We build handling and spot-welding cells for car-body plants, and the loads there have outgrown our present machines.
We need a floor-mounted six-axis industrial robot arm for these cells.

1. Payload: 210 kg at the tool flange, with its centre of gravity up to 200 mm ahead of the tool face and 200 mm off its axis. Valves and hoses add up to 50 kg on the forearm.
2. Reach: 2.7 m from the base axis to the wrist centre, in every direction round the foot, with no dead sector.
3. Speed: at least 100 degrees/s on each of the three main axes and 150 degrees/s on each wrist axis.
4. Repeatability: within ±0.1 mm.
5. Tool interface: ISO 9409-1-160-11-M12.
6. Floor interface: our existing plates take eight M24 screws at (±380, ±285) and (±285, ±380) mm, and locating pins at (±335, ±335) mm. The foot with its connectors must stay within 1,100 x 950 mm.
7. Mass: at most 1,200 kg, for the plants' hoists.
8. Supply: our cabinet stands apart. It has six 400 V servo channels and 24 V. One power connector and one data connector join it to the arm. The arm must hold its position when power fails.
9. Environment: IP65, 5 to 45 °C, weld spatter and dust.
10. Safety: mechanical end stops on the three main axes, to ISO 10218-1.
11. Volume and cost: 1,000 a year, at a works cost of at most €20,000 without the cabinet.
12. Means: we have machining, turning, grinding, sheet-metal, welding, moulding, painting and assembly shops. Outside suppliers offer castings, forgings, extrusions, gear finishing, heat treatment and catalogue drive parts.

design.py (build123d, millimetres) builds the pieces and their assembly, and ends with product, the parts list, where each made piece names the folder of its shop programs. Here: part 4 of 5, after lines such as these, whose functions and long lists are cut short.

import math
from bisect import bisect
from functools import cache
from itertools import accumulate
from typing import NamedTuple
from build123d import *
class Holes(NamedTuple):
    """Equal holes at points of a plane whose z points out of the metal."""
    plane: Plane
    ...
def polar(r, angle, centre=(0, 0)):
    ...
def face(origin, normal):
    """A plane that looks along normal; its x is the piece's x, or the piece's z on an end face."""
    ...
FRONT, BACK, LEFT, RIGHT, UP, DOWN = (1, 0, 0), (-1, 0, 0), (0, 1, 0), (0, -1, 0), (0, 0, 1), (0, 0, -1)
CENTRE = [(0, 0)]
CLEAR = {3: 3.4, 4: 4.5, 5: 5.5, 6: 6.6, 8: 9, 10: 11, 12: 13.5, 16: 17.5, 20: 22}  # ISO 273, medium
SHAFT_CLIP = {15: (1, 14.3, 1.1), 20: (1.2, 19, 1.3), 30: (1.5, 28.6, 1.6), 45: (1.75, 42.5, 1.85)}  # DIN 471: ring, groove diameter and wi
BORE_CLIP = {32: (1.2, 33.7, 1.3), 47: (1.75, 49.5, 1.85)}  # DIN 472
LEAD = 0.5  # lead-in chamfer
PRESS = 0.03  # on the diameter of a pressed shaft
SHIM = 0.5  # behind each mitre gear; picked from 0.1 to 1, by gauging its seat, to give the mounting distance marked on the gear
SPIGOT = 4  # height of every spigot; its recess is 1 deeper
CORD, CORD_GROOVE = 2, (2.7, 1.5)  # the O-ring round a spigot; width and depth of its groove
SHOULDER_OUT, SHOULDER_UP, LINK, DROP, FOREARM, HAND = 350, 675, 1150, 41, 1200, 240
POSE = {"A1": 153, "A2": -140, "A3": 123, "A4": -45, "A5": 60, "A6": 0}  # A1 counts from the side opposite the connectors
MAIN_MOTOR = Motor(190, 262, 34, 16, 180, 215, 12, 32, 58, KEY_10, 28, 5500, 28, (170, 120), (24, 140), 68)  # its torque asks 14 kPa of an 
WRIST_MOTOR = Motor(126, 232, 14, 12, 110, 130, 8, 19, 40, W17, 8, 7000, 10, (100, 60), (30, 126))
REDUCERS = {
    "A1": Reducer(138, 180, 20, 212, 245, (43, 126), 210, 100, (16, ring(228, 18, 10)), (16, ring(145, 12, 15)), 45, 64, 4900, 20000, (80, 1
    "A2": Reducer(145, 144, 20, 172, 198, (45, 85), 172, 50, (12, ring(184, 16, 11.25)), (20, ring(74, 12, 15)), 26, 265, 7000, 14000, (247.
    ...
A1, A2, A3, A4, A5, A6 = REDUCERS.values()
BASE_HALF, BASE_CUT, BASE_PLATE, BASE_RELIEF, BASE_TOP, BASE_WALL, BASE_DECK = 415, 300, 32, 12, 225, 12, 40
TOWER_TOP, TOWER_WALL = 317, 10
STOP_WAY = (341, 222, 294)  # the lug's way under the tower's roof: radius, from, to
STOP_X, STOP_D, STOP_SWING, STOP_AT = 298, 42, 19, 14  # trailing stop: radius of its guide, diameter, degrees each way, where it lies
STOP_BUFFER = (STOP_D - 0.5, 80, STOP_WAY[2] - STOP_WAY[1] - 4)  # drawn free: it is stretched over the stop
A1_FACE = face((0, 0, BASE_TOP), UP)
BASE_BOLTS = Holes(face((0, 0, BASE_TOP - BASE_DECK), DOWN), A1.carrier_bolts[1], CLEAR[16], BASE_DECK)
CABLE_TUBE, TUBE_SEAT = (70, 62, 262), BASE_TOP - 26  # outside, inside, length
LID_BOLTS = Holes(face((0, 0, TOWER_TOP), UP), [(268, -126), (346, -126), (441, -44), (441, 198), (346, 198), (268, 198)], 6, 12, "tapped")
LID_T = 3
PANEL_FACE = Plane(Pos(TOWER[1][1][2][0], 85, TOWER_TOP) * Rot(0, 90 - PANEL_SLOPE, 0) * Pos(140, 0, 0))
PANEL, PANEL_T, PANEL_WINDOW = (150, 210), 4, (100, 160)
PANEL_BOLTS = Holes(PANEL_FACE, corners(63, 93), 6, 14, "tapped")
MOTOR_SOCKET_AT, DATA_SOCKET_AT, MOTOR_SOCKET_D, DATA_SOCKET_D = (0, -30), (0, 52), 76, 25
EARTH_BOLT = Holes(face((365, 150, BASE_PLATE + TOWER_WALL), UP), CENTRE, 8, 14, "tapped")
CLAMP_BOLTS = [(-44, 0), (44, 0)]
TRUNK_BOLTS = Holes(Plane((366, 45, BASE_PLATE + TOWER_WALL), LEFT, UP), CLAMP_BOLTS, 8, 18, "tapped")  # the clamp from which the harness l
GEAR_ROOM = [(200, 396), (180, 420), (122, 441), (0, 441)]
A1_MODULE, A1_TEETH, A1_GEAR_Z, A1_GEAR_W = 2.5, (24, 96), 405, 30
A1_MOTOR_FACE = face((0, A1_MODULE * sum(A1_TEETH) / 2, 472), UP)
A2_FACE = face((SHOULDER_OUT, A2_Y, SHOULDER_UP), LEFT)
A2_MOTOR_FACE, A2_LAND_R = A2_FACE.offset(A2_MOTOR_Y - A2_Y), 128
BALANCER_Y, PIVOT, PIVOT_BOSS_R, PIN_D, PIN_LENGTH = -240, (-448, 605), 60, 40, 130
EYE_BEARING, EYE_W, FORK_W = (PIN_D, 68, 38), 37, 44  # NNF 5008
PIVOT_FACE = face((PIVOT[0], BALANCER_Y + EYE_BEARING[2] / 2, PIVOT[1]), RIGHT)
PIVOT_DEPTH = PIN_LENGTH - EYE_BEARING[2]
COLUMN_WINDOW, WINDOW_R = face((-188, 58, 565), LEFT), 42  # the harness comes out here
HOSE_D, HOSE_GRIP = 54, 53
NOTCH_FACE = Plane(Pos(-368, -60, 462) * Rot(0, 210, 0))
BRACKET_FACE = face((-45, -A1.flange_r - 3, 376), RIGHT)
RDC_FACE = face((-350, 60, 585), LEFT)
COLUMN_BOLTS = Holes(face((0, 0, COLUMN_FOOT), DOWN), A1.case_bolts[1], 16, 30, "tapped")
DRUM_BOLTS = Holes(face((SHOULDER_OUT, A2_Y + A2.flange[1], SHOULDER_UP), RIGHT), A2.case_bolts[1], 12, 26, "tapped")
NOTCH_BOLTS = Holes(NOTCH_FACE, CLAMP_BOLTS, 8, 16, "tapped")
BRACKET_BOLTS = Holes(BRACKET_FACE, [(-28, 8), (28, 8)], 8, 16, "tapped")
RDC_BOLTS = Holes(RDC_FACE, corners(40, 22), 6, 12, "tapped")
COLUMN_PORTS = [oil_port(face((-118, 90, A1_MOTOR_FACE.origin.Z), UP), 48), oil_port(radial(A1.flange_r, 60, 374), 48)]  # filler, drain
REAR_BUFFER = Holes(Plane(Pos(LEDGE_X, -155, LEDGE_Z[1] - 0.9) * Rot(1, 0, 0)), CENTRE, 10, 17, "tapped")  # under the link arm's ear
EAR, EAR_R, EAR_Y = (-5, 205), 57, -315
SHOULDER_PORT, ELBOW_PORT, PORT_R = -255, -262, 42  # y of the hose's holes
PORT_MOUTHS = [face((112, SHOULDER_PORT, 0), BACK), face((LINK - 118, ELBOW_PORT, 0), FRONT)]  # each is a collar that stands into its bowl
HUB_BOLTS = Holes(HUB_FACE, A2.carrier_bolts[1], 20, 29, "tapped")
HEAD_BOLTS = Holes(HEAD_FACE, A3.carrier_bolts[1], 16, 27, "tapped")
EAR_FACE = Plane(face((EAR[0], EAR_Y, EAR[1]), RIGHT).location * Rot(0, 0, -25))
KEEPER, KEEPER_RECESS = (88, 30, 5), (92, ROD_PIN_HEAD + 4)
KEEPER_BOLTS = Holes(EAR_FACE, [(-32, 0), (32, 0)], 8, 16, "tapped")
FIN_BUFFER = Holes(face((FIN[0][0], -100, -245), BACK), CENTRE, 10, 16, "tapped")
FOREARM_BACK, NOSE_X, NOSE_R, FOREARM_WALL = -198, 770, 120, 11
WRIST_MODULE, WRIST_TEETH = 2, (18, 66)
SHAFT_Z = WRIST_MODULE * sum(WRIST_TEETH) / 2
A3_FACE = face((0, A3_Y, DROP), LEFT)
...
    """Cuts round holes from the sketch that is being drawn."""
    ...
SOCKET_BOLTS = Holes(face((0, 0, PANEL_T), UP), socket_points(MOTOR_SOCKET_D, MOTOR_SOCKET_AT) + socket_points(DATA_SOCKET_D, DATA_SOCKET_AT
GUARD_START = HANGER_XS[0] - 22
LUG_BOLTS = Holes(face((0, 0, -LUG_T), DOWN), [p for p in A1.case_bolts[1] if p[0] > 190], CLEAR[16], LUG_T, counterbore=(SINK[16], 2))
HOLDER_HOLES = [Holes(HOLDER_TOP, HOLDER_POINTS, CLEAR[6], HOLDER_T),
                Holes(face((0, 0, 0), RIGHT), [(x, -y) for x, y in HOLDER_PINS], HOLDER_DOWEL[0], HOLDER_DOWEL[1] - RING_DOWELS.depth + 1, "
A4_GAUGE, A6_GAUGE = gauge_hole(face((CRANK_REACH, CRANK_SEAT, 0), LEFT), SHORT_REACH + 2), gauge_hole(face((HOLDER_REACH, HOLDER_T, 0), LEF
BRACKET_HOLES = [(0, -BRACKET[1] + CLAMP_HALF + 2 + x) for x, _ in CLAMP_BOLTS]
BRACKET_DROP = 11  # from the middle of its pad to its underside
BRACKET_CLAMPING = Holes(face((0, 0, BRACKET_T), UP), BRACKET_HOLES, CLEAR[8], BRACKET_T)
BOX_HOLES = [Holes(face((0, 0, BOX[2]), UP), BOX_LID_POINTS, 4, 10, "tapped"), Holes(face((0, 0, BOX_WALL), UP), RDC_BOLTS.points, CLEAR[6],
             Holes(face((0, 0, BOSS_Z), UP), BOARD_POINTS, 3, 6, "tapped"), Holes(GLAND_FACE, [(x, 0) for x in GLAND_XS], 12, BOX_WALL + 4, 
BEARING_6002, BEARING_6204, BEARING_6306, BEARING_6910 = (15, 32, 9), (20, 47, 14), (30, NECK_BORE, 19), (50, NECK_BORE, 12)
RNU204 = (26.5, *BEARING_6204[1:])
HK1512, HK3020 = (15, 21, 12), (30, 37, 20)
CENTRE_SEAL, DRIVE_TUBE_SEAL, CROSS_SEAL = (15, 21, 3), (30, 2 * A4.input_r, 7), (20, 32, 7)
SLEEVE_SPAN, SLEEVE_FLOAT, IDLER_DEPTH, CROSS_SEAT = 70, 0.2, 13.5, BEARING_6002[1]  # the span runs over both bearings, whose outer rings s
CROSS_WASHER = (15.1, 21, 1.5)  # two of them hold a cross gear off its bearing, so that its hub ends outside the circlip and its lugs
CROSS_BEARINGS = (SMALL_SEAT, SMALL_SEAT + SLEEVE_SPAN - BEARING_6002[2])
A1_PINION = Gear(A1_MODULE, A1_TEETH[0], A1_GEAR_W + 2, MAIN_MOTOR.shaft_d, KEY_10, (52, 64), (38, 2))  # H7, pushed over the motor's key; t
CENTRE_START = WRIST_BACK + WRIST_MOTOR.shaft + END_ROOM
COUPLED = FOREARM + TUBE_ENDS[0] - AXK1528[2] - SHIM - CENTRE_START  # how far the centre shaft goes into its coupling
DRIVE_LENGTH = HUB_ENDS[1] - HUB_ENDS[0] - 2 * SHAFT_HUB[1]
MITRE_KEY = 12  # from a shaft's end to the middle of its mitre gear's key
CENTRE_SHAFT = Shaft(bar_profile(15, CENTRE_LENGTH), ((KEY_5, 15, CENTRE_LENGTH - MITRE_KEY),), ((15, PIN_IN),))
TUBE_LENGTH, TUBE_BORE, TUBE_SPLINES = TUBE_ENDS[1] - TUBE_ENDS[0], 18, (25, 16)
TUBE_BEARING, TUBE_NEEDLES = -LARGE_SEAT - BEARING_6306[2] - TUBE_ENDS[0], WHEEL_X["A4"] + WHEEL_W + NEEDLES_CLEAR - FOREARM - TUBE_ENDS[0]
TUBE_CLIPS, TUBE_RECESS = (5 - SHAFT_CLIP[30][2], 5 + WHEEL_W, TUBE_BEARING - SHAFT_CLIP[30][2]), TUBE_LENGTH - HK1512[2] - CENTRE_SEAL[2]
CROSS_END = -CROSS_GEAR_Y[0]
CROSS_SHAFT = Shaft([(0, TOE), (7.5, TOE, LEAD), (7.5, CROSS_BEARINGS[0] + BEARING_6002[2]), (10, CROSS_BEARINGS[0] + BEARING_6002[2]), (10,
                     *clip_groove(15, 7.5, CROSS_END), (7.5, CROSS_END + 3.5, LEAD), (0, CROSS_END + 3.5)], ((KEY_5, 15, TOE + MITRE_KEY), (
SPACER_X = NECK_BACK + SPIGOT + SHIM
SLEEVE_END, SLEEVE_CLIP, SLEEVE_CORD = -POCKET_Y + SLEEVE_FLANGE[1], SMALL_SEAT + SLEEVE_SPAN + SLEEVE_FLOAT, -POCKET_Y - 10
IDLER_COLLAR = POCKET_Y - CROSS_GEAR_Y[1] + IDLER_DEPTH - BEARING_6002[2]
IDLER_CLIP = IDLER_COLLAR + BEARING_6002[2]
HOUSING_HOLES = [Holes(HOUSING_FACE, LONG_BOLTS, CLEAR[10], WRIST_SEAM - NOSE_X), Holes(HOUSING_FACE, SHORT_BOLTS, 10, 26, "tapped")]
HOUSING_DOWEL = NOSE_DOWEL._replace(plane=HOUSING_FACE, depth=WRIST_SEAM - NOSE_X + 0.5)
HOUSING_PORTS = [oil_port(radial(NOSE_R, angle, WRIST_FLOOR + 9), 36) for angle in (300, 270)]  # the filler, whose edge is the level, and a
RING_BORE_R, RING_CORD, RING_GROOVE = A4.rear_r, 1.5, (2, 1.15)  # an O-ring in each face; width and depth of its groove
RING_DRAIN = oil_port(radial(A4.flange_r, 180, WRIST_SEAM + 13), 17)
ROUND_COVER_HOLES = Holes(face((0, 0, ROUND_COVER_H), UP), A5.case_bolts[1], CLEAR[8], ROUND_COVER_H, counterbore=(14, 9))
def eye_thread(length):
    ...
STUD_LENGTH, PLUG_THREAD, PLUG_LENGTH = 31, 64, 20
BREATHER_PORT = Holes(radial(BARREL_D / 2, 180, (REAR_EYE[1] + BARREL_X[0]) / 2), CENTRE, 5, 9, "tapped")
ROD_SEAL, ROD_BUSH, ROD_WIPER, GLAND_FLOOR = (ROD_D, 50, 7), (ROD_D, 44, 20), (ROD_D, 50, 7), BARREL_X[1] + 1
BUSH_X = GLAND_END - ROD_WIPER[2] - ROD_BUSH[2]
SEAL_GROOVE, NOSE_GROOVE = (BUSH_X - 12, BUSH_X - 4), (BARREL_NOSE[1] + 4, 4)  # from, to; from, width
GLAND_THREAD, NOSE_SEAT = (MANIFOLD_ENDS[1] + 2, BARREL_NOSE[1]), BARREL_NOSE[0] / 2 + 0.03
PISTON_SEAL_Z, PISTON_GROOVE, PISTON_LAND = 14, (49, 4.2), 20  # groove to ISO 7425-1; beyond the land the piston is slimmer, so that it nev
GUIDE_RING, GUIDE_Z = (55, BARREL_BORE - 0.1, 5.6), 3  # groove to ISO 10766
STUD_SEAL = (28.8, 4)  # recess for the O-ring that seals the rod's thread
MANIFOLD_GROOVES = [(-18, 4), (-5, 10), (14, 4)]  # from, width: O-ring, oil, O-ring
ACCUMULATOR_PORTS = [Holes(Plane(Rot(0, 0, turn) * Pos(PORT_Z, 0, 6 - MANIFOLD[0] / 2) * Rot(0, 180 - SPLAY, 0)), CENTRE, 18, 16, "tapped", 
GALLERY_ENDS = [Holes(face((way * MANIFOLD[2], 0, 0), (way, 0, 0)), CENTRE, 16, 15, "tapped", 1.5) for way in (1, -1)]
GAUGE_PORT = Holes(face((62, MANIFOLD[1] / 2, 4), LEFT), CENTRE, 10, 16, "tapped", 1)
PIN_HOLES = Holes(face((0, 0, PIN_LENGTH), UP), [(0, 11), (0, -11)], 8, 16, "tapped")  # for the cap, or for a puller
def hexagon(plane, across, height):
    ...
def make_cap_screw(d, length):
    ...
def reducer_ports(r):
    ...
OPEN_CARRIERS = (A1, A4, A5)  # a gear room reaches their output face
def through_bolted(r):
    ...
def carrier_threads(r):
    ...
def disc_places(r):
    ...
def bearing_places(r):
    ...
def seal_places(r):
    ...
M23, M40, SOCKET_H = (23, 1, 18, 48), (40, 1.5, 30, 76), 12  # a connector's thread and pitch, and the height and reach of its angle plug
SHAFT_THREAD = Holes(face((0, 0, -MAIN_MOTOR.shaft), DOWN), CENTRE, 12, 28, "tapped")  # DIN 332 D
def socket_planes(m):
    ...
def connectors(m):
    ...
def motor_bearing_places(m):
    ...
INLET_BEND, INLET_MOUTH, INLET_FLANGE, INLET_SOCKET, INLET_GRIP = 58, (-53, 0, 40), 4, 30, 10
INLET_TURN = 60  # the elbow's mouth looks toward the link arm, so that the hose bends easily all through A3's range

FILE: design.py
def make_guide_bushing():
    """Lines a mouth of the cable tube; the harness turns and slides in it."""
    r = CABLE_TUBE[1] / 2 + PRESS
    with BuildPart() as bushing:
        add(turned([(r - 5, -12), (r, -12, LEAD), (r, 0), (r + 3.5, 0), (r + 3.5, 4), (r - 5, 4)]))
        fillet(bushing.edges().filter_by(GeomType.CIRCLE).sort_by(SortBy.RADIUS)[:2], 3.5)
    return bushing.part


def make_cable_clip():
    with BuildPart() as clip:
        with BuildSketch(Plane.YZ):
            with Locations(CLIP_AT[1:]):
                Circle(CLIP_AT[2] - 0.5)
            with Locations((-8, 0)):
                Rectangle(CLIP_AT[1] + 8, CLIP_TAB, align=Align.MIN)
            plate_holes([CLIP_AT[1:]], 2 * CLIP_AT[2] - 7)
        extrude(amount=7.5, both=True)
        drill(Holes(face((0, 0, CLIP_TAB), UP), CENTRE, CLEAR[6], CLIP_TAB))
    return clip.part


PALM, TERMINAL_REACH = 2, 21


def make_earth_terminal():
    with BuildPart() as terminal:
        with BuildSketch():
            Circle(6.25)
            Rectangle(14, 6, align=(Align.MIN, Align.CENTER))
            plate_holes(CENTRE, 8.4)
        extrude(amount=PALM)
        add(rod(face((0, 0, 3.7), FRONT), 3.4, 12, TERMINAL_REACH))
    return terminal.part


def make_standoff():
    with BuildPart() as standoff:
        add([hexagon(Plane.XY, 5.5, STANDOFF), rod(Plane.XY, 1.5, -5, 0)])
        add(rod(Plane.XY, 1.5, STANDOFF - 6, STANDOFF), mode=Mode.SUBTRACT)
    return standoff.part


# ==== Where the links stand

BASE = Location()
COLUMN = Rot(0, 0, POSE["A1"] - 180)
ARM = COLUMN * Pos(SHOULDER_OUT, 0, SHOULDER_UP) * Rot(0, POSE["A2"], 0)
FORE = ARM * Pos(LINK, 0, 0) * Rot(0, POSE["A3"], 0) * Pos(0, 0, -DROP)
NECK = FORE * Pos(FOREARM, 0, 0) * Rot(POSE["A4"], 0, 0)
SWIVEL = NECK * Rot(0, POSE["A5"], 0)
TOOL = SWIVEL * Rot(POSE["A6"], 0, 0)
SPAN = (COLUMN.inverse() * ARM * Pos(EAR[0], 0, EAR[1])).position - Vector(PIVOT[0], 0, PIVOT[1])
CYLINDER = COLUMN * Pos(PIVOT[0], BALANCER_Y, PIVOT[1]) * Rot(0, -math.degrees(math.atan2(SPAN.Z, SPAN.X)), 0)
ROD = CYLINDER * Pos(SPAN.length, 0, 0)


def on(frame, plane, lift=0, turn=0):
    return frame * plane.location * Pos(0, 0, lift) * Rot(0, 0, turn)


def along(frame, x, z=0, turn=0, way=FRONT):
    """A round piece that starts at x and points along the frame's x."""
    return on(frame, face((x, 0, z), way), turn=turn * way[0])


def across(frame, y, x=0, turn=0, way=RIGHT):
    """A round piece that starts at y and points along the frame's -y."""
    return on(frame, face((x, y, 0), way), turn=-turn * way[1])


def heads(frame, holes, grip=0):
    """The screws of those holes, their heads so far above them."""
    return [frame * place for place in holes.places(grip)]


def keys(place, shaft):
    return [place * Pos(d / 2, 0, z) for _, d, z in shaft.keys]


PINION_TURN = 180 / WRIST_TEETH[0]  # these turns bring teeth into gaps
A1_TURN = 180 / A1_TEETH[0] - 90
CROSS_TURN = POSE["A5"] + 180 / SMALL_MITRE[1]
IDLER_TURN = 180 / CROSS_TEETH - CROSS_TURN
A6_TURN = -CROSS_TURN + 180 / SMALL_MITRE[1]
SHAFTS = {"A4": SHAFT_Z, "A5": -SHAFT_Z}
CROSS_SHAFTS = {"A6 first shaft": 0, "A6 second shaft": 2 * CROSS_STEP}
TUBE_AT, CENTRE_AT = along(FORE, FOREARM + TUBE_ENDS[0]), along(NECK, CENTRE_START - FOREARM)
PINIONS = {axis: along(FORE, PINION_END, z, PINION_TURN) for axis, z in SHAFTS.items()}
COUPLINGS = {f"{axis} rotor": [along(FORE, HUB_ENDS[0], z, PINION_TURN), along(FORE, HUB_ENDS[1], z, PINION_TURN, BACK)] for axis, z in SHAFTS.items()}
A6_COUPLING_AT = CENTRE_AT * Pos(0, 0, COUPLED - COUPLING[1])
IDLER_AT = across(SWIVEL, POCKET_Y, CROSS_STEP)
MANIFOLD_AT = along(CYLINDER, MANIFOLD_X)
PISTON_X = -ROD_EYE[1] - ROD_LENGTH - PISTON_W
PIVOT_PIN_AT = on(COLUMN, PIVOT_FACE, -PIVOT_DEPTH)
BOX_AT = on(COLUMN, RDC_FACE)
A1_PINION_AT = on(COLUMN, A1_MOTOR_FACE, -SPIGOT - A1_PINION.hub[1], A1_TURN)
IDLER_GEAR_AT = across(SWIVEL, CROSS_GEAR_Y[1], CROSS_STEP, IDLER_TURN)
SOCKETS_AT = on(BASE, PANEL_FACE, PANEL_T)
OVER = Rot(180, 0, 0)
BRACKET_AT = COLUMN * Pos(BRACKET_FACE.origin) * Pos(0, 0, -BRACKET_DROP)
CLAMP_AT = BRACKET_AT * Pos(0, sum(y for _, y in BRACKET_HOLES) / 2, BRACKET_T + CLAMP_RISE) * Rot(0, 0, 90)
TRUNK_CLAMP_AT = on(BASE, TRUNK_BOLTS.plane, CLAMP_RISE)
INLET_AT = on(FORE, INLET_FACE, turn=INLET_TURN)
LUG_AT = COLUMN * Pos(0, 0, BASE_TOP + A1.flange[0])
CRANK_AT, HOLDER_AT = (on(frame, seat.plane) * Rot(90, 0, 0) for frame, seat in ((along(FORE, 0), RING_HOLDER), (SWIVEL, SWIVEL_HOLDER)))

# axis: its plane, then body and frame of the case and of the carrier, then body and turn of the input
REDUCER_SEATS = {"A1": (A1_FACE, "column", COLUMN, "base", BASE, "A1 centre gear", -90), "A2": (A2_FACE, "column", COLUMN, "link arm", ARM * Pos(-SHOULDER_OUT, 0, -SHOULDER_UP), "A2 rotor", 90),
                 "A3": (A3_FACE, "forearm", FORE, "link arm", ARM * Pos(LINK, 0, -DROP), "A3 rotor", 0), "A4": (A4_FACE, "forearm", FORE, "wrist", NECK * Pos(-FOREARM, 0, 0), "A4 wheel", 0),
                 "A5": (A5_FACE, "swivel", SWIVEL, "wrist", NECK, "A5 input", 180 / LARGE_MITRE[1]), "A6": (A6_FACE, "swivel", SWIVEL, "flange", TOOL, "A6 input", -A6_TURN)}
# axis: size, body, frame, plane, turn of the case, of the rotor, and of its two plugs
MOTOR_SEATS = {"A1": (MAIN_MOTOR, "column", COLUMN, A1_MOTOR_FACE, 90, A1_TURN, (-90, -90)), "A2": (MAIN_MOTOR, "column", COLUMN, A2_MOTOR_FACE, 90, 90, (-65, -90)),
               "A3": (MAIN_MOTOR, "forearm", FORE, A3_MOTOR_FACE, 90, 0, (90, 90)), "A4": (WRIST_MOTOR, "forearm", FORE, REAR_FACES[0], 90, -PINION_TURN, (180, 150)),
               "A5": (WRIST_MOTOR, "forearm", FORE, REAR_FACES[1], 90, -PINION_TURN, (180, 150)), "A6": (WRIST_MOTOR, "forearm", FORE, A6_MOTOR_FACE, 90, -POSE["A4"], (32, 0))}
ROLLING = {"A5": ["A5 rotor bearings"] * 2, "A6": ["A6 front bearing", "A6 rear bearing"]}


def plug_places(axis):
    motor, _, frame, plane, turn, _, plugs = MOTOR_SEATS[axis]
    return [on(on(frame, plane, turn=turn), socket, turn=angle) for socket, angle in zip(socket_planes(motor), plugs)]


# ==== The list of pieces: what each is, and its places on each body

ORANGE, ANTHRACITE, BLACK = "#f2681c paint", "#3e3c44 paint", "#26262a paint"
IRON, CAST_ALU, ALU, GEAR_STEEL, ALLOY, SHAFTING, C45, SHEET = ("ductile iron", "aluminium A356", "aluminium 6061-T6", "case-hardening steel 16MnCr5", "alloy steel 42CrMo4",
                                                                "hardened shaft steel", "steel C45", "mild steel S235")
# Forearm, wrist housing and swivel housing are A356-T6, 234 MPa at least, which their threads need. The shop can't heat-treat castings, so they are
# sent out before machining; its list has the alloy without a temper
PIECES, PLACES = {}, {}


def enter(name, entry, places):
    PIECES[name] = entry
    PLACES.setdefault(name, []).extend((body_name, at) for body_name, some in places.items() for at in (some if isinstance(some, list) else [some]))


def thread(male, d, pitch, start, end):
    start, end = [[0, 0, p] if isinstance(p, (int, float)) else list(p) for p in (start, end)]
    return {"male": male, "d": d, "pitch": pitch, "from": start, "to": end}


def tapped(*patterns):
    return [thread(False, h.d, h.pitch, a.position, b.position) for h in patterns for a, b in zip(h.places(), h.places(-h.depth))]


def made(name, material, finish, places, **more):
    enter(name, {"folder": name.lower().replace(" ", "_"), "material": material, "finish": finish, **more}, places)


def bought(name, sold_as, grams, places, material="steel", finish="ground steel", **more):
    enter(name, {"bought": sold_as, "material": material, "finish": finish, "grams": round(grams, 1), **more}, places)


def screws(name, d, length, places):
    """Class 12.9, set with medium threadlocker, as are the threads of the counterbalance."""
    enter(name, {"bought": f"ISO4762 M{d}x{length}", "finish": "blackened steel"}, places)


def bearing(name, sold_as, grams, seats):
    """seats: the body of the outer ring, that of the inner ring, and the place."""
    for outer, inner, at in seats:
        bought(f"{name} outer ring", sold_as, 0.7 * grams, {outer: at}, "bearing steel")
        bought(f"{name} inner ring", sold_as, 0.3 * grams, {inner: at}, "bearing steel")


def clips(name, d, places):
    kind, standard, table = ("shaft", 471, SHAFT_CLIP) if d in SHAFT_CLIP else ("bore", 472, BORE_CLIP)
    bought(name, f"{kind} circlip DIN {standard} {d}, {table[d][0]} thick", d * d / 400, places, "spring steel", "blackened steel")


def rubber(name, sold_as, grams, places, **more):
    bought(name, sold_as, grams, places, "rubber NBR", "black rubber", **more)


def fast_seal(name, sold_as, grams, places):
    """Its lip runs in oil on a hardened, ground land at 4 to 7 m/s; fluoro rubber bears 12 at these sizes."""
    bought(name, f"rotary shaft seal {sold_as}, FKM", grams, places, "rubber FKM", "black rubber")


def spigot_seal(name, r, body_name, at, way):
    """The O-ring round a spigot, in a groove that goes that way from the face."""
    rubber(name, f"O-ring {2 * r + CORD:g} x {CORD}, NBR 70", r / 40, {body_name: at * Pos(0, 0, way * CORD_GROOVE[1] / 2)})


made("Base", IRON, ANTHRACITE, {"base": BASE})
made("Base lid", SHEET, "#8f8799 paint", {"base": Pos(0, 0, TOWER_TOP)})
made("Connector panel", SHEET, ANTHRACITE, {"base": on(BASE, PANEL_FACE)})
made("Cable tube", C45, "ground steel", {"base": Pos(0, 0, TUBE_SEAT)})
made("Trailing stop", ALLOY, "blackened steel", {"trailing stop": Rot(0, 0, STOP_AT) * Pos(STOP_X, 0, 0.05)})
made("Notch pin", "stainless steel 303", "stainless steel", {"base": Pos(A1_GAUGE_R, 0, 0)})
made("Column", IRON, ORANGE, {"column": COLUMN}, threads=tapped(A1_GAUGE, A2_GAUGE))
made("Stop lug", IRON, ORANGE, {"column": LUG_AT})
made("Hose bracket", SHEET, BLACK, {"column": BRACKET_AT})
made("Clamp seat", ALU, BLACK, {"column": CLAMP_AT * Rot(-90, 0, 0), "base": TRUNK_CLAMP_AT * Rot(-90, 0, 0)})
made("Clamp cap", ALU, BLACK, {"column": [CLAMP_AT * Rot(90, 0, 0), on(COLUMN, NOTCH_FACE) * Rot(90, 0, 0)], "base": TRUNK_CLAMP_AT * Rot(90, 0, 0)})
made("Converter box", CAST_ALU, BLACK, {"column": BOX_AT})
made("Box gasket", "foam", "black rubber", {"column": BOX_AT * Pos(0, 0, BOX[2] + (LID_GAP - BOX_GASKET) / 2)})
made("Converter lid", SHEET, BLACK, {"column": BOX_AT * Pos(0, 0, BOX[2] + LID_GAP)})
made("Converter board", "FR4", "green", {"column": BOX_AT * Pos(0, 0, BOARD_Z)})
made("Centre gear", GEAR_STEEL, "ground steel", {"A1 centre gear": COLUMN * Pos(0, 0, A1_GEAR_Z) * Rot(0, 0, -90)})
made("A1 pinion", GEAR_STEEL, "ground steel", {"A1 rotor": A1_PINION_AT})
made("Link arm", IRON, ORANGE, {"link arm": ARM}, threads=tapped(A3_GAUGE))
made("Forearm", CAST_ALU, ORANGE, {"forearm": FORE})
made("Shaft guard", ALU, "aluminium", {"forearm": along(FORE, GUARD_START, SHAFT_Z)})
made("Hatch gasket", "rubber NBR", "black rubber", {"forearm": on(FORE, HATCH_FACE, (COVER_GAP - OVAL_GASKET) / 2)})
made("Hatch cover", SHEET, ORANGE, {"forearm": on(FORE, HATCH_FACE, COVER_GAP)})
made("Wrist housing", CAST_ALU, ORANGE, {"forearm": along(FORE, 0)})
made("Gear ring", ALU, ORANGE, {"forearm": along(FORE, 0)})
made("Shaft coupling", ALLOY, "blackened steel", COUPLINGS)
made("A6 coupling", ALLOY, "blackened steel", {"A6 rotor": A6_COUPLING_AT})
made("A4 pinion", GEAR_STEEL, "ground steel", {"A4 rotor": PINIONS["A4"]})
made("A5 pinion", GEAR_STEEL, "ground steel", {"A5 rotor": PINIONS["A5"]})
made("Pinion spacer", ALU, "aluminium", {"forearm": [along(FORE, PINION_SEAT + BEARING_6204[2], z) for z in SHAFTS.values()]})
made("A4 wheel", GEAR_STEEL, "ground steel", {"A4 wheel": along(FORE, WHEEL_X["A4"])})
made("A5 wheel", GEAR_STEEL, "ground steel", {"A5 tube": along(FORE, WHEEL_X["A5"])})
made("Drive tube", GEAR_STEEL, "ground steel", {"A5 tube": TUBE_AT})
made("Centre shaft", SHAFTING, "ground steel", {"A6 rotor": CENTRE_AT})
made("Wrist neck", IRON, ORANGE, {"wrist": NECK})
made("Bearing spacer", ALU, "aluminium", {"wrist": along(NECK, SPACER_X)})
made("Swivel housing", CAST_ALU, ORANGE, {"swivel": SWIVEL}, threads=tapped(A5_GAUGE))
made("Round cover", ALU, ORANGE, {"swivel": on(SWIVEL, A5_FACE, A5.flange[1])})
made("Oval gasket", "rubber NBR", "black rubber", {"swivel": on(SWIVEL, OVAL_FACE, (COVER_GAP - OVAL_GASKET) / 2)})
made("Oval cover", ALU, ORANGE, {"swivel": on(SWIVEL, OVAL_FACE, COVER_GAP)})
made("Bearing sleeve", C45, "bright steel", {"swivel": [across(SWIVEL, 0, x) for x in CROSS_SHAFTS.values()]})
made("Cross shaft", ALLOY, "bright steel", {name: across(SWIVEL, 0, x, CROSS_TURN) for name, x in CROSS_SHAFTS.items()})
made("Cross gear", GEAR_STEEL, "ground steel", {name: across(SWIVEL, CROSS_GEAR_Y[0], x, CROSS_TURN, LEFT) for name, x in CROSS_SHAFTS.items()})
made("Idler gear", GEAR_STEEL, "ground steel", {"A6 idler": IDLER_GEAR_AT})
made("Idler pin", ALLOY, "bright steel", {"swivel": IDLER_AT})
made("Tool flange", ALLOY, "blackened steel", {"flange": along(TOOL, A6_X)})
made("Pivot eye", C45, ANTHRACITE, {"cylinder": across(CYLINDER, 0)}, threads=tapped(eye_thread(REAR_EYE[1])))
made("Barrel plug", C45, "blackened steel", {"cylinder": along(CYLINDER, 0)},
     threads=[thread(True, STUD, 2, REAR_EYE[1] - 4, REAR_EYE[1] - STUD_LENGTH), thread(True, PLUG_THREAD, BARREL_THREAD, BARREL_X[0] + 4, BARREL_X[0] + PLUG_LENGTH)])
made("Barrel", ALLOY, BLACK, {"cylinder": along(CYLINDER, 0)},
     threads=[thread(False, PLUG_THREAD, BARREL_THREAD, BARREL_X[0], BARREL_X[0] + PLUG_LENGTH), thread(True, BARREL_D, BARREL_THREAD, GLAND_THREAD[0] - 1, GLAND_THREAD[1])])
made("Manifold", C45, BLACK, {"cylinder": MANIFOLD_AT})
made("Gland", C45, BLACK, {"cylinder": along(CYLINDER, 0)}, threads=[thread(False, BARREL_D, BARREL_THREAD, *GLAND_THREAD)])
made("Piston rod", SHAFTING, "chrome", {"rod": along(ROD, PISTON_X + PISTON_W)}, threads=[thread(True, STUD, 2, -4, -STUD_LENGTH), thread(True, STUD, 2, ROD_LENGTH + 4, ROD_LENGTH + STUD_LENGTH)])
made("Piston", "cast iron", "bright steel", {"rod": along(ROD, PISTON_X)}, threads=[thread(False, STUD, 2, 0, PISTON_W - STUD_SEAL[1])])
made("Rod eye", C45, BLACK, {"rod": across(ROD, 0, turn=180)}, threads=tapped(eye_thread(ROD_EYE[1])))
made("Pivot pin", ALLOY, "bright steel", {"column": PIVOT_PIN_AT})
made("Rod pin", ALLOY, "bright steel", {"link arm": on(ARM, EAR_FACE, -PIN_LENGTH, 90)})
made("Pin cap", C45, ANTHRACITE, {"column": PIVOT_PIN_AT * Pos(0, 0, PIN_LENGTH)})
made("Pin keeper", SHEET, ANTHRACITE, {"link arm": on(ARM, EAR_FACE)})
made("Gauge holder", C45, ORANGE, {"swivel": HOLDER_AT}, threads=tapped(A6_GAUGE))
made("Cranked holder", C45, ORANGE, {"forearm": CRANK_AT}, threads=tapped(A4_GAUGE))
for body_name, frame, gauge in [("column", COLUMN, A1_GAUGE), ("column", COLUMN, A2_GAUGE), ("link arm", ARM, A3_GAUGE), ("forearm", CRANK_AT, A4_GAUGE), ("swivel", SWIVEL, A5_GAUGE), ("swivel", HOLDER_AT, A6_GAUGE)]:
    name, length = ("Short cartridge", SHORT_REACH) if gauge is A4_GAUGE else ("Gauge cartridge", 12)
    made(name, "stainless steel 303", "stainless steel", {body_name: heads(frame, gauge)}, threads=[thread(True, 12, 1, -2.5, -length), thread(True, *PROBE_THREAD)])
    bought("Gauge cap", "threaded protective cap M14x1, polyethylene", 1.3, {body_name: heads(frame, gauge)}, "HDPE", "#f2681c plastic", threads=[thread(False, *PROBE_THREAD)])

for axis, (plane, case_body, case_frame, carrier_body, carrier_frame, input_body, turn) in REDUCER_SEATS.items():
    r, case_at, carrier_at = REDUCERS[axis], on(case_frame, plane), on(carrier_frame, plane)
    unit = f"cycloidal reducer {2 * r.flange_r} x {r.length}, {r.ratio} to 1, {r.rated} N m, tilting moment {r.tilting} N m, sealed, oil-filled"
    bought(f"{axis} reducer case", unit, 1000 * r.kg[0], {case_body: case_at}, IRON, ORANGE, threads=tapped(*reducer_ports(r)))
    bought(f"{axis} main bearing", unit, 1000 * r.kg[3], {case_body: [case_at * at for at in bearing_places(r)]}, "bearing steel")
    rubber(f"{axis} reducer seal", unit, r.carrier_r * r.bearing ** 2 / 300, {case_body: [case_at * at for at in seal_places(r)]})
    bought(f"{axis} reducer carrier", unit, 1000 * r.kg[1], {carrier_body: carrier_at}, finish="blackened steel", threads=[] if through_bolted(r) else tapped(carrier_threads(r)))
    bought(f"{axis} cycloidal disc", unit, 1000 * r.kg[2], {carrier_body: [carrier_at * at for at in disc_places(r)]}, "bearing steel")
    bought(f"{axis} reducer input", unit, 1000 * r.kg[4], {input_body: (carrier_at if r is A5 else case_at) * Rot(0, 0, turn)})
    bought("Reducer plug", "taper screw plug DIN906 M10x1, steel, hexagon socket 5", 4, {case_body: [heads(case_at, h, -0.3)[0] for h in reducer_ports(r)]}, finish=ORANGE, threads=[thread(True, 10, 1, 0, -8)])
    if r is not A4:
        spigot_seal(f"{axis} case seal", r.rear_r, case_body, case_at * Pos(0, 0, r.flange[1]), -1)
    if r in OPEN_CARRIERS:
        spigot_seal("A1 carrier seal" if r is A1 else "Neck seal", r.spigot_r, carrier_body, carrier_at, 1)
for axis, (motor, body_name, frame, plane, turn, rotor_turn, _) in MOTOR_SEATS.items():
    size, at = "Main" if motor is MAIN_MOTOR else "Wrist", on(frame, plane, turn=turn)
    unit = f"AC servo motor {motor.square}, 400 V, {motor.torque} N m, to {motor.rpm} rpm, with {'keyed' if motor is MAIN_MOTOR else 'splined'} shaft, shaft seal, 24 V spring brake{' of 60 N m' if motor is MAIN_MOTOR else ''}, Pt1000 and resolver"
    bought(f"{size} motor case", unit, 340 * motor.kg, {body_name: at}, "aluminium", "#38383e paint",
           threads=[thread(True, *kind[:2], p.origin, p.offset(SOCKET_H).origin) for p, kind in zip(socket_planes(motor), connectors(motor))])
    bought(f"{size} motor stator", unit, 300 * motor.kg, {body_name: at}, "copper", "copper")
    for rolling, place in zip(ROLLING.get(axis, [body_name] * 2), motor_bearing_places(motor)):
        bought(f"{size} motor bearing", unit, 7 * motor.kg, {rolling: at * place}, "bearing steel")
    bought(f"{size} motor brake", unit, 166 * motor.kg, {body_name: at}, finish="zinc steel")
    bought(f"{size} motor resolver", unit, 10 * motor.kg, {body_name: at}, finish="brass")
    bought(f"{size} motor rotor", unit, 170 * motor.kg, {f"{axis} rotor": on(frame, plane, turn=rotor_turn)}, threads=tapped(SHAFT_THREAD) if motor is MAIN_MOTOR else [])
    spigot_seal(f"{size} motor seal", motor.spigot_d / 2, body_name, at, 1)
    screws(f"{axis} motor screw", motor.bolt, motor_screw(plane, motor), {body_name: heads(frame, motor_bolts(plane, motor), motor.flange)})
    power = ("Main power plug", "6 poles, 630 V, 70 A", 420) if motor is MAIN_MOTOR else ("Power plug", "6 poles, 630 V, 30 A", 130)
    for (name, rating, grams), kind, place in zip((power, ("Resolver plug", "12 poles, signal", 130)), connectors(motor), plug_places(axis)):
        bought(name, f"keyed angle plug M{kind[0]}, {rating}", grams, {body_name: place}, "zinc", "nickel", threads=[thread(False, *kind[:2], 1, SOCKET_H)])

bought("Drive shaft", f"carbon-fibre tube {DRIVE_SHAFT[0]} x {DRIVE_SHAFT[1]}, {DRIVE_LENGTH} long", 120,
       {f"{axis} rotor": along(FORE, HUB_ENDS[0] + SHAFT_HUB[1], z) for axis, z in SHAFTS.items()}, "carbon fibre", "black plastic")
bought("Large mitre gear", "mitre gear, case-hardened, flanks ground, module 2.5, 24 teeth, bore splined 0.8 x 35", 330, {"A5 tube": along(FORE, FOREARM, way=BACK), "A5 input": across(NECK, 0, turn=-180 / LARGE_MITRE[1], way=LEFT)})
bought("Small mitre gear", "mitre gear, case-hardened, flanks ground, module 2, 20 teeth, bore 15 with keyway 5", 70,
       {"A6 rotor": along(NECK, 0, way=BACK), **{name: across(SWIVEL, 0, x, CROSS_TURN) for name, x in CROSS_SHAFTS.items()}, "A6 input": along(SWIVEL, 2 * CROSS_STEP, turn=A6_TURN)})
bearing("Pinion bearing", "deep groove ball bearing 6204 C3, open, 20 x 47 x 14", 106, [("forearm", f"{axis} rotor", along(FORE, PINION_SEAT, z)) for axis, z in SHAFTS.items()])
bought("Pinion roller bearing", "cylindrical roller bearing without inner ring RNU 204 E, 26.5 x 47 x 14", 85, {"forearm": [along(FORE, PINION_CLIP - RNU204[2], z) for z in SHAFTS.values()]}, "bearing steel")
bearing("Tube bearing", "deep groove ball bearing 6306, 30 x 72 x 19", 350, [("wrist", "A5 tube", TUBE_AT * Pos(0, 0, TUBE_BEARING))])
bearing("Cheek bearing", "deep groove ball bearing 6910, 50 x 72 x 12", 130, [("wrist", "swivel", across(NECK, NECK_Y[0] + CHEEK_SEAT))])
bearing("Cross bearing", "deep groove ball bearing 6002 C3, open, 15 x 32 x 9", 30,
        [("swivel", name, across(SWIVEL, -y, x)) for name, x in CROSS_SHAFTS.items() for y in CROSS_BEARINGS] + [("A6 idler", "swivel", IDLER_AT * Pos(0, 0, IDLER_COLLAR))])
bearing("Eye bearing", "sealed cylindrical roller bearing NNF 5008 C3, 40 x 68 x 38", 550, [("cylinder", "column", across(CYLINDER, EYE_BEARING[2] / 2)), ("rod", "link arm", across(ROD, EYE_BEARING[2] / 2))])
bought("Tube needle bearing", "drawn cup needle bearing HK3020, 30 x 37 x 20", 42, {"A4 wheel": TUBE_AT * Pos(0, 0, TUBE_NEEDLES)})
bought("Centre needle bearing", "drawn cup needle bearing HK1512, 15 x 21 x 12", 11, {"A5 tube": TUBE_AT * Pos(0, 0, TUBE_LENGTH - HK1512[2])})
bought("Thrust bearing", "needle thrust bearing AXK1528 with two washers AS1528, 15 x 28 x 4", 11, {"A6 rotor": [TUBE_AT * Pos(0, 0, z) for z in (TUBE_LENGTH, -AXK1528[2])]})
bought("Rod bush", "wrapped bush 40 x 44 x 20, PTFE on bronze", 40, {"cylinder": along(CYLINDER, BUSH_X)}, "bronze", "bronze")
bought("Gear key", "round-ended key DIN 6885, 5 x 5 x 14", 2.5,
       {"A6 rotor": keys(CENTRE_AT, CENTRE_SHAFT), **{name: keys(at, CROSS_SHAFT) for name, at in PLACES["Cross shaft"]},
        "A6 input": PLACES["Small mitre gear"][-1][1] * Pos(SMALL_MITRE[3] / 2, 0, TOE + MITRE_KEY)})
bought("Spring pin", "spring pin ISO 8752, 6 x 30", 3.9,
       {**{name: [at * Pos(0, 0, SHAFT_HUB[2]) * Rot(90, 0, 0) for at in some] for name, some in COUPLINGS.items()}, "A6 rotor": A6_COUPLING_AT * Pos(0, 0, COUPLING[2]) * Rot(90, 0, 0)}, "spring steel")
bought("Pinion washer", "washer DIN 440 R, 13.5 x 44 x 4", 43, {"A1 rotor": A1_PINION_AT * OVER})
for body_name, at in [*((name, at * Pos(0, 0, SMALL_MITRE[5])) for name, at in PLACES["Small mitre gear"]), ("A6 rotor", CENTRE_AT * Pos(0, 0, COUPLED))]:
    bought("Mitre shim", f"shim washer DIN 988, 15.1 x 21 x {SHIM}", 0.7, {body_name: at})  # the last sets the centre shaft's end play
bought("Large mitre shim", f"shim washer DIN 988, 30.1 x 42 x {SHIM}", 2.6, {name: at * Pos(0, 0, LARGE_MITRE[5]) for name, at in PLACES["Large mitre gear"]})
bought("Spacer shim", f"shim washer DIN 988, 56 x 72 x {SHIM}", 6.3, {"wrist": along(NECK, NECK_BACK + SPIGOT)})
bought("Cross washer", "support washer DIN 988, S 15 x 21 x 1.5", 2,
       {name: [across(SWIVEL, -SMALL_SEAT - SLEEVE_SPAN - k * CROSS_WASHER[2], x) for k in (0, 1)] for name, x in CROSS_SHAFTS.items()})
bought("Wrist dowel", "diamond locating pin, hardened, shank 8 s6 x 12, relieved head 8 g6 x 8", 6.8,
       {"forearm": [at * Rot(0, 0, DOWEL_ANGLE) for at in heads(FORE, NOSE_DOWEL, -NOSE_DOWEL.depth) + heads(along(FORE, 0), HOUSING_DOWEL, -NOSE_DOWEL.depth)]})
HOLDER_PINS_AT = {"forearm": heads(along(FORE, 0), RING_DOWELS, -RING_DOWELS.depth), "swivel": heads(SWIVEL, SWIVEL_DOWELS, -SWIVEL_DOWELS.depth)}
bought("Holder dowel", "dowel pin ISO 8734, 6 m6 x 16", 3.5, {name: first for name, (first, _) in HOLDER_PINS_AT.items()})
bought("Holder diamond pin", "diamond locating pin, hardened, shank 6 s6 x 10, relieved head 6 g6 x 6", 3.1, {name: second * Rot(0, 0, HOLDER_PIN_LINE) for name, (_, second) in HOLDER_PINS_AT.items()})
bought("Lid washer", f"washer ISO 7089, 5.3 x 10 x {LID_GAP}", 0.4, {"column": heads(BOX_AT, BOX_HOLES[0])}, finish="zinc steel")
bought("Box screw seal", "bonded seal washer M6, 6.7 x 11 x 1", 0.4, {"column": heads(COLUMN, RDC_BOLTS, BOX_WALL)}, finish="zinc steel")
clips("Pinion circlip", 20, {f"{axis} rotor": along(FORE, PINION_SEAT - SHAFT_CLIP[20][0], z) for axis, z in SHAFTS.items()})
clips("Housing circlip", 47, {"forearm": [along(FORE, PINION_CLIP, z) for z in SHAFTS.values()]})
clips("Wheel circlip", 45, {"A4 wheel": along(FORE, WHEEL_X["A4"] - SHAFT_CLIP[45][0])})
clips("Tube circlip", 30, {"A5 tube": [TUBE_AT * Pos(0, 0, z + 0.05) for z in TUBE_CLIPS]})
clips("Sleeve circlip", 32, {"swivel": [across(SWIVEL, -SLEEVE_CLIP, x) for x in CROSS_SHAFTS.values()], "A6 idler": IDLER_GEAR_AT * Pos(0, 0, IDLER_DEPTH - BEARING_6002[2] - BORE_CLIP[32][0])})
clips("Cross circlip", 15, {**{name: across(SWIVEL, -CROSS_END, x) for name, x in CROSS_SHAFTS.items()}, "swivel": IDLER_AT * Pos(0, 0, IDLER_CLIP)})
rubber("Tube seal", "rotary shaft seal 70 x 90 x 10, type A, nbr", 55, {"column": Pos(0, 0, GEAR_ROOM[-1][1] + 12) * Rot(180, 0, 0)})
fast_seal("Pinion seal", "20 x 35 x 7, type A", 12, {"forearm": [along(FORE, NOSE_X, z) for z in SHAFTS.values()]})
rubber("Drive tube seal", "rotary shaft seal 30 x 52 x 7, two opposed lips, nbr", 20, {"wrist": along(NECK, NECK_BACK + SPIGOT, way=BACK)})
fast_seal("Centre seal", "15 x 21 x 3, two lips", 1.3, {"A5 tube": TUBE_AT * Pos(0, 0, TUBE_RECESS)})
rubber("Cheek seal", "rotary shaft seal 50 x 72 x 8, type AS, nbr", 30, {"wrist": across(NECK, NECK_Y[0], way=LEFT)})
fast_seal("Cross seal", "20 x 32 x 7, two opposed lips", 9, {"swivel": [across(SWIVEL, CROSS_SEAL[2] - CROSS_BEARINGS[1], x) for x in CROSS_SHAFTS.values()]})
rubber("Sleeve seal", f"O-ring 52.5 x {CORD}, NBR 70", 0.7, {"swivel": [across(SWIVEL, -SLEEVE_CORD - CORD_GROOVE[0] / 2, x) for x in CROSS_SHAFTS.values()]})
bought("Rod seal", "hydraulic rod seal 40 x 50 x 7, polyurethane u-cup, 400 bar", 4.8, {"cylinder": along(CYLINDER, SEAL_GROOVE[1], way=BACK)}, "polyurethane rubber", "black rubber")
bought("Rod wiper", "metal-cased rod wiper seal 40 x 50 x 7, polyurethane", 12, {"cylinder": along(CYLINDER, GLAND_END - ROD_WIPER[2])}, "polyurethane rubber", "black rubber")
bought("Guide ring", "split piston guide ring 60 x 55 x 5.6, PTFE with bronze", 7, {"rod": along(ROD, PISTON_X + GUIDE_Z)}, "PTFE", "bronze")
bought("Breather", "breather filter M5, 5 micron, with a water-repellent membrane", 15, {"cylinder": heads(along(CYLINDER, 0), BREATHER_PORT)}, "brass", BLACK, threads=[thread(True, 5, 0.8, 0, -6)])
rubber("Piston seal", "piston seal 60 x 49 x 4.2, PTFE ring on an NBR O-ring, 400 bar", 7, {"rod": along(ROD, PISTON_X + PISTON_SEAL_Z)})
rubber("Stud seal", "O-ring 23.5 x 3, NBR 90", 0.7, {"rod": along(ROD, PISTON_X + PISTON_W - STUD_SEAL[1] / 2)})
rubber("Gear ring seal", f"O-ring 205 x {RING_CORD}, NBR 70", 1.4, {"forearm": [along(FORE, x) for x in (WRIST_SEAM + RING_GROOVE[1] / 2, RING_END - RING_GROOVE[1] / 2)]})
rubber("Manifold seal", "O-ring 71.5 x 3, NBR 90", 2, {"cylinder": [MANIFOLD_AT * Pos(0, 0, z + width / 2) for z, width in MANIFOLD_GROOVES[::2]]})
rubber("Gland seal", "O-ring 66.5 x 3, NBR 90", 1.9, {"cylinder": along(CYLINDER, NOSE_GROOVE[0] + NOSE_GROOVE[1] / 2)})
# The buffers take overruns at teaching speed; at working speed the controller's limits brake each axis short of them. Should A1 run on at full speed, load and reach,
# its 7.5 kJ or more crush the buffer's wall of 19 with 395 kN on average; lug, screws and stop yield at about 400, which the peak passes. After such a hit they are renewed, and the robot is surveyed.
bought("A1 buffer", f"hollow spring {STOP_BUFFER[1]} x {STOP_BUFFER[0]} x {STOP_BUFFER[2]}, polyurethane 90 Shore A", 300, {"trailing stop": PLACES["Trailing stop"][0][1] * Pos(0, 0, STOP_WAY[1] + 2)},
       "polyurethane rubber", "black rubber")
bought("A2 buffer", "stop buffer 50 x 30, M10 stud, polyurethane", 95, {"link arm": heads(ARM, FIN_BUFFER), "column": heads(COLUMN, REAR_BUFFER)}, "polyurethane", "black rubber", threads=[thread(True, 10, 1.5, 0, -14)])
bought("A3 buffer", "stop buffer 50 x 30, M10 stud, polyurethane", 95, {"forearm": [heads(FORE, h)[0] for h in RIB_BUFFERS]}, "polyurethane", "#f2681c plastic", threads=[thread(True, 10, 1.5, 0, -14)])
bought("Screw plug", "hydraulic plug M16x1.5 with captive seal and hexagon socket, 400 bar", 24, {"cylinder": heads(MANIFOLD_AT, GALLERY_ENDS[0])}, finish="zinc steel", threads=[thread(True, 16, 1.5, 0, -12)])
# Every gear runs in oil, ISO VG 150, in five sealed rooms, each with its own filler and drain: column, wrist housing, neck, oval pocket and A6 chamber.
# Those of the wrist are filled by measure to three quarters, the neck with 0.34 litre; from 63 % on, both of its mitre pairs dip in any pose. Hot, the air over the oil is at 0.4 bar.
bought("Taper plug", "taper screw plug DIN906 M16x1.5, steel, hexagon socket 8", 12,
       {"column": [heads(COLUMN, h)[0] for h in COLUMN_PORTS], "forearm": [*(heads(along(FORE, 0), h)[0] for h in HOUSING_PORTS), *heads(along(FORE, 0), RING_DRAIN, 1.5)],
        "wrist": [heads(NECK, h)[0] for h in NECK_PORTS], "swivel": [heads(SWIVEL, h, -1)[0] for h in SWIVEL_PORTS]}, finish=ORANGE, threads=[thread(True, 16, 1.5, 0, -10)])
bought("Filling valve", "hydraulic filling coupling M16x1.5 with captive seal, cap and 330 bar rupture disc", 58, {"cylinder": heads(MANIFOLD_AT, GALLERY_ENDS[1])}, finish="zinc steel", threads=[thread(True, 16, 1.5, 0, -12)])
bought("Pressure gauge", "pressure gauge 40, back entry M10x1 with captive seal, 400 bar", 90, {"cylinder": heads(MANIFOLD_AT, GAUGE_PORT)}, finish="#55555c paint", threads=[thread(True, 10, 1, 0, -10)])
bought("Accumulator", "diaphragm accumulator 0.75 litre, 330 bar, nitrogen at 120 bar, M18x1.5 with captive seal", 4000, {"cylinder": [heads(MANIFOLD_AT, h)[0] for h in ACCUMULATOR_PORTS]}, finish=BLACK, threads=[thread(True, 18, 1.5, 0, -14)])
bought("Hose inlet", "positionable flanged elbow for corrugated conduit NW 48, with strain-relief insert", 170, {"forearm": INLET_AT}, "PA6", "#f2681c plastic")
bought("Motor socket", "keyed panel socket, potted, size 48, 31 poles, 630 V, 70 A for A1 to A3 and earth, 30 A for A4 to A6 and the brakes", 560, {"base": SOCKETS_AT * Pos(*MOTOR_SOCKET_AT)}, "aluminium", BLACK)
bought("Data socket", "keyed panel socket M23, potted, 12 poles, 24 V and data", 60, {"base": SOCKETS_AT * Pos(*DATA_SOCKET_AT)}, "zinc", BLACK)
bought("Cable gland", "cable gland M12x1.5 for 3 to 6.5 mm", 4, {"column": heads(BOX_AT, BOX_HOLES[3], -0.2)}, "PA6", "black plastic", threads=[thread(True, 12, 1.5, 0, -8)])
bought("Standoff", "hexagon standoff M3 x 10, male and female", 2, {"column": heads(BOX_AT, BOX_HOLES[2])}, "brass", "brass", threads=[thread(True, 3, 0.5, 0, -5), thread(False, 3, 0.5, STANDOFF, STANDOFF - 6)])
bought("Deck bushing", "push-in guide bushing for a 62 hole, bore 52", 20, {"base": [Pos(0, 0, BASE_TOP - BASE_DECK) * OVER, Pos(0, 0, TUBE_SEAT + CABLE_TUBE[2])]}, "PA6", "black plastic")
rubber("Window bushing", "split cable grommet with strain relief, for an 84 hole and seven cables", 90, {"column": on(COLUMN, COLUMN_WINDOW)})
rubber("Forearm bushing", "split cable grommet with strain relief, for an 84 hole and six cables", 95, {"forearm": on(FORE, FOREARM_WINDOW)})
rubber("Trunk bushing", "split cable grommet with strain relief, for a 53 clamp", 30, {"base": along(Pos(TRUNK_CLAMP_AT.position), CLAMP_W / 2)})
rubber("Hose bushing", "split grommet for corrugated conduit NW 48, for an 84 hole", 145, {"link arm": [on(ARM, mouth) for mouth in PORT_MOUTHS]})
rubber("Guard bushing", "grommet for a 40 tube and a 46 hole", 14, {"forearm": [along(FORE, x, SHAFT_Z, way=BACK) for x in HANGER_XS]})
bought("Cable clip", "rubber-lined pipe clip DIN 3016, 29 x 15", 22, {"forearm": heads(FORE, CLIP_BOLTS)}, finish="zinc steel")
bought("Earth terminal", "bare ring terminal 10 mm2, M8", 4, {"base": heads(BASE, EARTH_BOLT)}, "copper", "nickel")

screws("Base lid screw", 6, 12, {"base": heads(BASE, LID_BOLTS, LID_T)})
screws("Panel screw", 6, 12, {"base": heads(BASE, PANEL_BOLTS, PANEL_T)})
screws("Earth screw", 8, 12, {"base": heads(BASE, EARTH_BOLT, PALM)})
screws("Pinion screw", 12, 30, {"A1 rotor": A1_PINION_AT * OVER * Pos(0, 0, 4)})
screws("Socket screw", 4, 8, {"base": heads(on(BASE, PANEL_FACE), SOCKET_BOLTS, 4)})
screws("A1 carrier screw", 16, 65, {"base": heads(BASE, BASE_BOLTS)})

screws("A1 case screw", 16, 110, {"column": heads(COLUMN, COLUMN_BOLTS._replace(points=[p for p in COLUMN_BOLTS.points if p not in LUG_BOLTS.points]), A1.flange[1] - A1.flange[0])})
screws("Lug screw", 16, 130, {"column": heads(LUG_AT, LUG_BOLTS, -LUG_BOLTS.counterbore[1])})
screws("A2 case screw", 12, 50, {"column": heads(COLUMN, DRUM_BOLTS, A2.flange[1] - A2.flange[0] - 12)})
screws("A2 carrier screw", 20, 150, {"link arm": heads(ARM, HUB_BOLTS, A2.length - 20)})
screws("A3 case screw", 10, 45, {"forearm": heads(FORE, ELBOW_BOLTS, A3.flange[1] - A3.flange[0] - 10)})
screws("A3 carrier screw", 16, 130, {"link arm": heads(ARM, HEAD_BOLTS, A3.length - 16)})
screws("Wrist screw", 10, 180, {"forearm": heads(FORE, NOSE_BOLTS, A4_X - A4.flange[0] - NOSE_X)})
screws("A4 case screw", 10, 100, {"forearm": heads(along(FORE, 0), HOUSING_HOLES[1], A4_X - A4.flange[0] - WRIST_SEAM)})
screws("Neck screw", 10, 35, {"wrist": heads(NECK, NECK_BOLTS)})
screws("A5 carrier screw", 12, 75, {"wrist": heads(NECK, PLATE_BOLTS, A5.length - 12)})
screws("A5 case screw", 8, 55, {"swivel": heads(on(SWIVEL, A5_FACE, A5.flange[1]), ROUND_COVER_HOLES, -ROUND_COVER_HOLES.counterbore[1])})
screws("Sleeve screw", 5, 16, {"swivel": heads(SWIVEL, SLEEVE_BOLTS, SLEEVE_FLANGE[1])})
screws("Oval cover screw", 6, 16, {"swivel": heads(SWIVEL, OVAL_BOLTS, COVER_GAP + COVER_T - 6)})
screws("A6 case screw", 8, 35, {"swivel": heads(SWIVEL, SWIVEL_BOLTS, A6.flange[1] - A6.flange[0] - 8)})
screws("Flange screw", 10, 25, {"flange": heads(along(TOOL, A6_X), TOOL_HOLES[2], -10)})
screws("Pin cap screw", 8, 16, {"column": heads(PIVOT_PIN_AT, PIN_HOLES, KEEPER[2])})
screws("Keeper screw", 8, 16, {"link arm": heads(ARM, KEEPER_BOLTS, KEEPER[2])})
screws("Bracket screw", 8, 16, {"column": heads(COLUMN, BRACKET_BOLTS, BRACKET_T)})
enter("Clamp nut", {"bought": "ISO7040 M8", "finish": "blackened steel"}, {"column": [at * OVER for at in heads(BRACKET_AT, BRACKET_CLAMPING, -BRACKET_T)]})
screws("Clamp screw", 8, 80, {"column": [CLAMP_AT * Pos(x, y, CLAMP_EAR) for x, y in CLAMP_BOLTS]})
screws("Notch screw", 8, 25, {"column": heads(COLUMN, NOTCH_BOLTS, CLAMP_EAR)})
screws("Trunk screw", 8, 80, {"base": heads(BASE, TRUNK_BOLTS, CLAMP_RISE + CLAMP_EAR)})
screws("Inlet screw", 6, 16, {"forearm": heads(FORE, INLET_BOLTS, INLET_FLANGE)})
screws("Hatch screw", 5, 12, {"forearm": heads(FORE, HATCH_BOLTS, COVER_GAP + LID_T)})
screws("Holder screw", 6, 25, {name: heads(at, HOLDER_HOLES[0]) for name, at in PLACES["Cranked holder"] + PLACES["Gauge holder"]})
screws("Clip screw", 6, 12, {"forearm": heads(FORE, CLIP_BOLTS, CLIP_TAB)})
screws("Box screw", 6, 16, {"column": heads(COLUMN, RDC_BOLTS, BOX_WALL + 1)})
screws("Board screw", 3, 6, {"column": [BOX_AT * Pos(x, y, BOARD_Z + BOARD[2]) for x, y in BOARD_POINTS]})
screws("Box lid screw", 4, 10, {"column": heads(BOX_AT, BOX_HOLES[0], LID_GAP + LID_T)})


def placed(name, shape=None):
    """The copies of a piece; a screw is made from its standard's name."""
    shape = shape or make_cap_screw(*map(int, PIECES[name]["bought"].split("M")[1].split("x")))
    return [at * shape for _, at in PLACES[name]]


def every(*names):
    return [f"{name}-{k + 1}" for name in names for k in range(len(PLACES[name]))]


# ==== Harness

def point(frame, *at):
    return (frame * Pos(*at)).position


def way(frame, direction):
    return (point(frame, *direction) - frame.position).normalized()


def leg(body_name, frame, *stops):
    return [(body_name, point(frame, *at), way(frame, direction)) for at, direction in stops]


def strand(route, radius, angle):
    """One cable of a bundle: the route, moved aside without twisting."""
    aside, out = route[0][2].cross(Vector(0.1, 0.1, 1)), []
    for body_name, at, direction in route:
        aside = (aside - direction * aside.dot(direction)).normalized()
        u, v = polar(radius, angle)
        out.append((body_name, at + aside * u + direction.cross(aside) * v, direction))
    return out


def through(body_name, frame, window):
    return leg(body_name, on(frame, window), ((0, 0, -6), UP), ((0, 0, 5), UP))


def backward(route):
    return [(body_name, at, -direction) for body_name, at, direction in route[::-1]]


# From its clamp the harness lies in a free loop round the base: 1.7 m take A1's 185 degrees each way, 110 degrees a metre. It is clamped untwisted with A1 at zero.
TRUNK = leg("base", BASE, (tuple(TRUNK_CLAMP_AT.position), BACK), ((130, 130, 66), (-1, 0.3, -0.1)), ((-130, 135, 58), (-1, -0.25, 0)), ((-265, 0, 58), RIGHT), ((-165, -92, 60), (1, 0.1, 0.05)),
            ((0, 0, 178), UP)) + \
    leg("column", COLUMN, ((0, 0, 475), UP), ((-99, -36, 573), BACK)) + through("column", COLUMN, COLUMN_WINDOW)
HOSE = leg("column", COLUMN, ((-368, 10, 462), RIGHT), ((-368, -150, 462), RIGHT), ((-352, -262, 442), (0.55, -0.8, -0.25)), ((-230, -314, 423), FRONT), ((-75, -312, 422), FRONT), ((-15, -312, 422), FRONT),
           ((190, -305, 420), FRONT), ((325, -296, 495), (0.6, 0.08, 0.8))) + \
    leg("link arm", ARM, ((-40, -272, 8), (0.9, 0.2, -0.45)), ((95, SHOULDER_PORT, 0), FRONT), ((220, SHOULDER_PORT, 0), FRONT), ((LINK - 200, ELBOW_PORT, 0), FRONT), ((LINK - 110, ELBOW_PORT, 0), FRONT),
        ((LINK + 25, -280, 12), (1, -0.1, -0.2))) + \
    leg("forearm", FORE, ((25, -300, 205), (0.65, 0, 0.75)), ((195, -248, 232), (0.8, 0.52, -0.24))) + \
    leg("forearm", INLET_AT * Pos(INLET_MOUTH), ((-INLET_SOCKET, 0, 0), FRONT), ((-INLET_GRIP, 0, 0), FRONT))
INLET = leg("forearm", INLET_AT * Pos(INLET_MOUTH) * Pos(0, 0, -INLET_BEND), *(((x, 0, z), (z, 0, -x)) for x, z in (polar(INLET_BEND, angle) for angle in (90, 45, 0))))
OUTLET = leg("forearm", FORE, ((405, -22, 18), (0.6, 0.55, -0.6))) + through("forearm", FORE, FOREARM_WINDOW)
ALONG_SIDE = leg("forearm", FORE, ((360, 205, -65), (-1, 0, -0.5)), *((tuple((at * Pos(CLIP_AT)).position), BACK) for at in CLIP_BOLTS.places()))
BRANCHES = {"A1": [], "A2": leg("column", COLUMN, ((-60, 310, 525), FRONT), ((110, 310, 515), FRONT)), "A3": [], "A6": leg("forearm", FORE, ((415, -30, 30), (0.8, 0.4, -0.35)), ((476, 46, 26), (0.65, 0.75, 0))),
            "A4": ALONG_SIDE + leg("forearm", FORE, ((-160, 150, -20), (0, 0.1, 1))), "A5": ALONG_SIDE + leg("forearm", FORE, ((-195, 124, -100), (-1, -0.4, 0.1)))}


def to_motor(axis, kind):
    """The last stretch of a motor's power cable (0) or resolver cable (1)."""
    k = int(axis[1]) - 3
    bundle = strand(HOSE + INLET + OUTLET * (axis != "A6"), (10, 17)[kind], 90 * k + 45 * kind) if k >= 0 else []
    branch = strand(BRANCHES[axis], 9, 90 * k + 180 * kind) if BRANCHES[axis] else []
    motor, body_name, *_ = MOTOR_SEATS[axis]
    *_, height, reach = connectors(motor)[kind]
    return bundle + branch + leg(body_name, plug_places(axis)[kind], ((reach, 0, height), BACK))


def from_board(k):
    x = GLAND_XS[k]
    return leg("column", BOX_AT, ((x, HEADER_Y, BOARD_Z + BOARD[2] + 1), (0, 0.8, 1)), ((x, BOX[1] / 2 - 12, GLAND_Z), LEFT), ((x, BOX[1] / 2 + 24, GLAND_Z), LEFT))


def from_socket(at, radius, angle):
    return strand(leg("base", SOCKETS_AT, ((*at, -20), DOWN)) + TRUNK, radius, angle)


def cable(d, finish, route):
    return {"d": d, "finish": finish, "through": [[body_name, list(at), list(direction)] for body_name, at, direction in route]}


def harness():
    cables = [cable(HOSE_D, "#2c2c30 plastic", HOSE), cable(6, "black rubber", from_socket(DATA_SOCKET_AT, 0, 0) + leg("column", COLUMN, ((-235, 135, 465), (-1, -0.3, -0.3))) + backward(from_board(6)))]
    earth = leg("base", SOCKETS_AT, ((MOTOR_SOCKET_AT[0], MOTOR_SOCKET_AT[1] + 24, -20), DOWN)) + leg("base", BASE, ((445, 120, 105), (-0.1, 0.5, -1)))
    cables.append(cable(6, "#9acd32 plastic", earth + leg("base", on(BASE, EARTH_BOLT.plane), ((TERMINAL_REACH, 0, 3.7), BACK))))
    for k, axis in enumerate(POSE):
        loop = strand(leg("column", COLUMN, ((-275, 185, 490), (-1, 0, -0.4))), 9, 90 * k) if k > 1 else []
        under = leg("column", COLUMN, ((-270, 190 + 10 * k, 455), (0.7, 0.7, 0.2))) if k < 2 else []
        cables.append(cable(16 if k < 3 else 11, "black rubber", from_socket(MOTOR_SOCKET_AT, 13.5, 120 * k + 60 * (k > 2) + 36) + loop + to_motor(axis, 0)))
        cables.append(cable(6, "black rubber", from_board((k + 4) % 6) + under + to_motor(axis, 1)))
    return cables


# ==== Order of assembly

def put(copies, frame=None, direction=UP, travel=60):
    step = {"put": copies.split(", ") if isinstance(copies, str) else copies}
    return {**step, "from": list(way(frame, direction)), "travel": travel} if frame else step


def place_of(copy):
    name, _, number = copy.rpartition("-")
    return PLACES[name][int(number) - 1][1]


def drop(copy, travel=60, direction=UP):
    """A copy that comes in along its own axis."""
    return put(copy, place_of(copy), direction, travel)


def screw_in(name):
    length = int(PIECES[name]["bought"].split("x")[1]) if PIECES[name]["bought"].startswith("ISO") else 20
    return put(every(name), PLACES[name][0][1], UP, length + 25)


def group(name, steps, frame, direction, travel, **more):
    return [{"group": name, "steps": steps}, {**put(f"@{name}", frame, direction, travel), **more}]


def rings(name, k):
    return [f"{name} outer ring-{k}", f"{name} inner ring-{k}"]


def reducer_unit(axis):
    return every(*(f"{axis} {part}" for part in ("reducer case", "main bearing", "reducer seal", "reducer carrier", "cycloidal disc", "reducer input")))


def sealed_reducer(axis):
    seals = {"A1": "A1 carrier seal-1", "A4": "Neck seal-1", "A5": "Neck seal-2"}
    plugs = [drop(f"Reducer plug-{2 * int(axis[1]) - k}", 12) for k in (1, 0)]
    return [put(reducer_unit(axis)), *plugs, *([drop(f"{axis} case seal-1", 100)] if axis != "A4" else []), *([drop(seals[axis], 30, DOWN)] if axis in seals else [])]


def motor_part(axis, part):
    k = int(axis[1]) - 1
    return f"{('Main', 'Wrist')[k // 3]} motor {part}-{k % 3 + 1}"
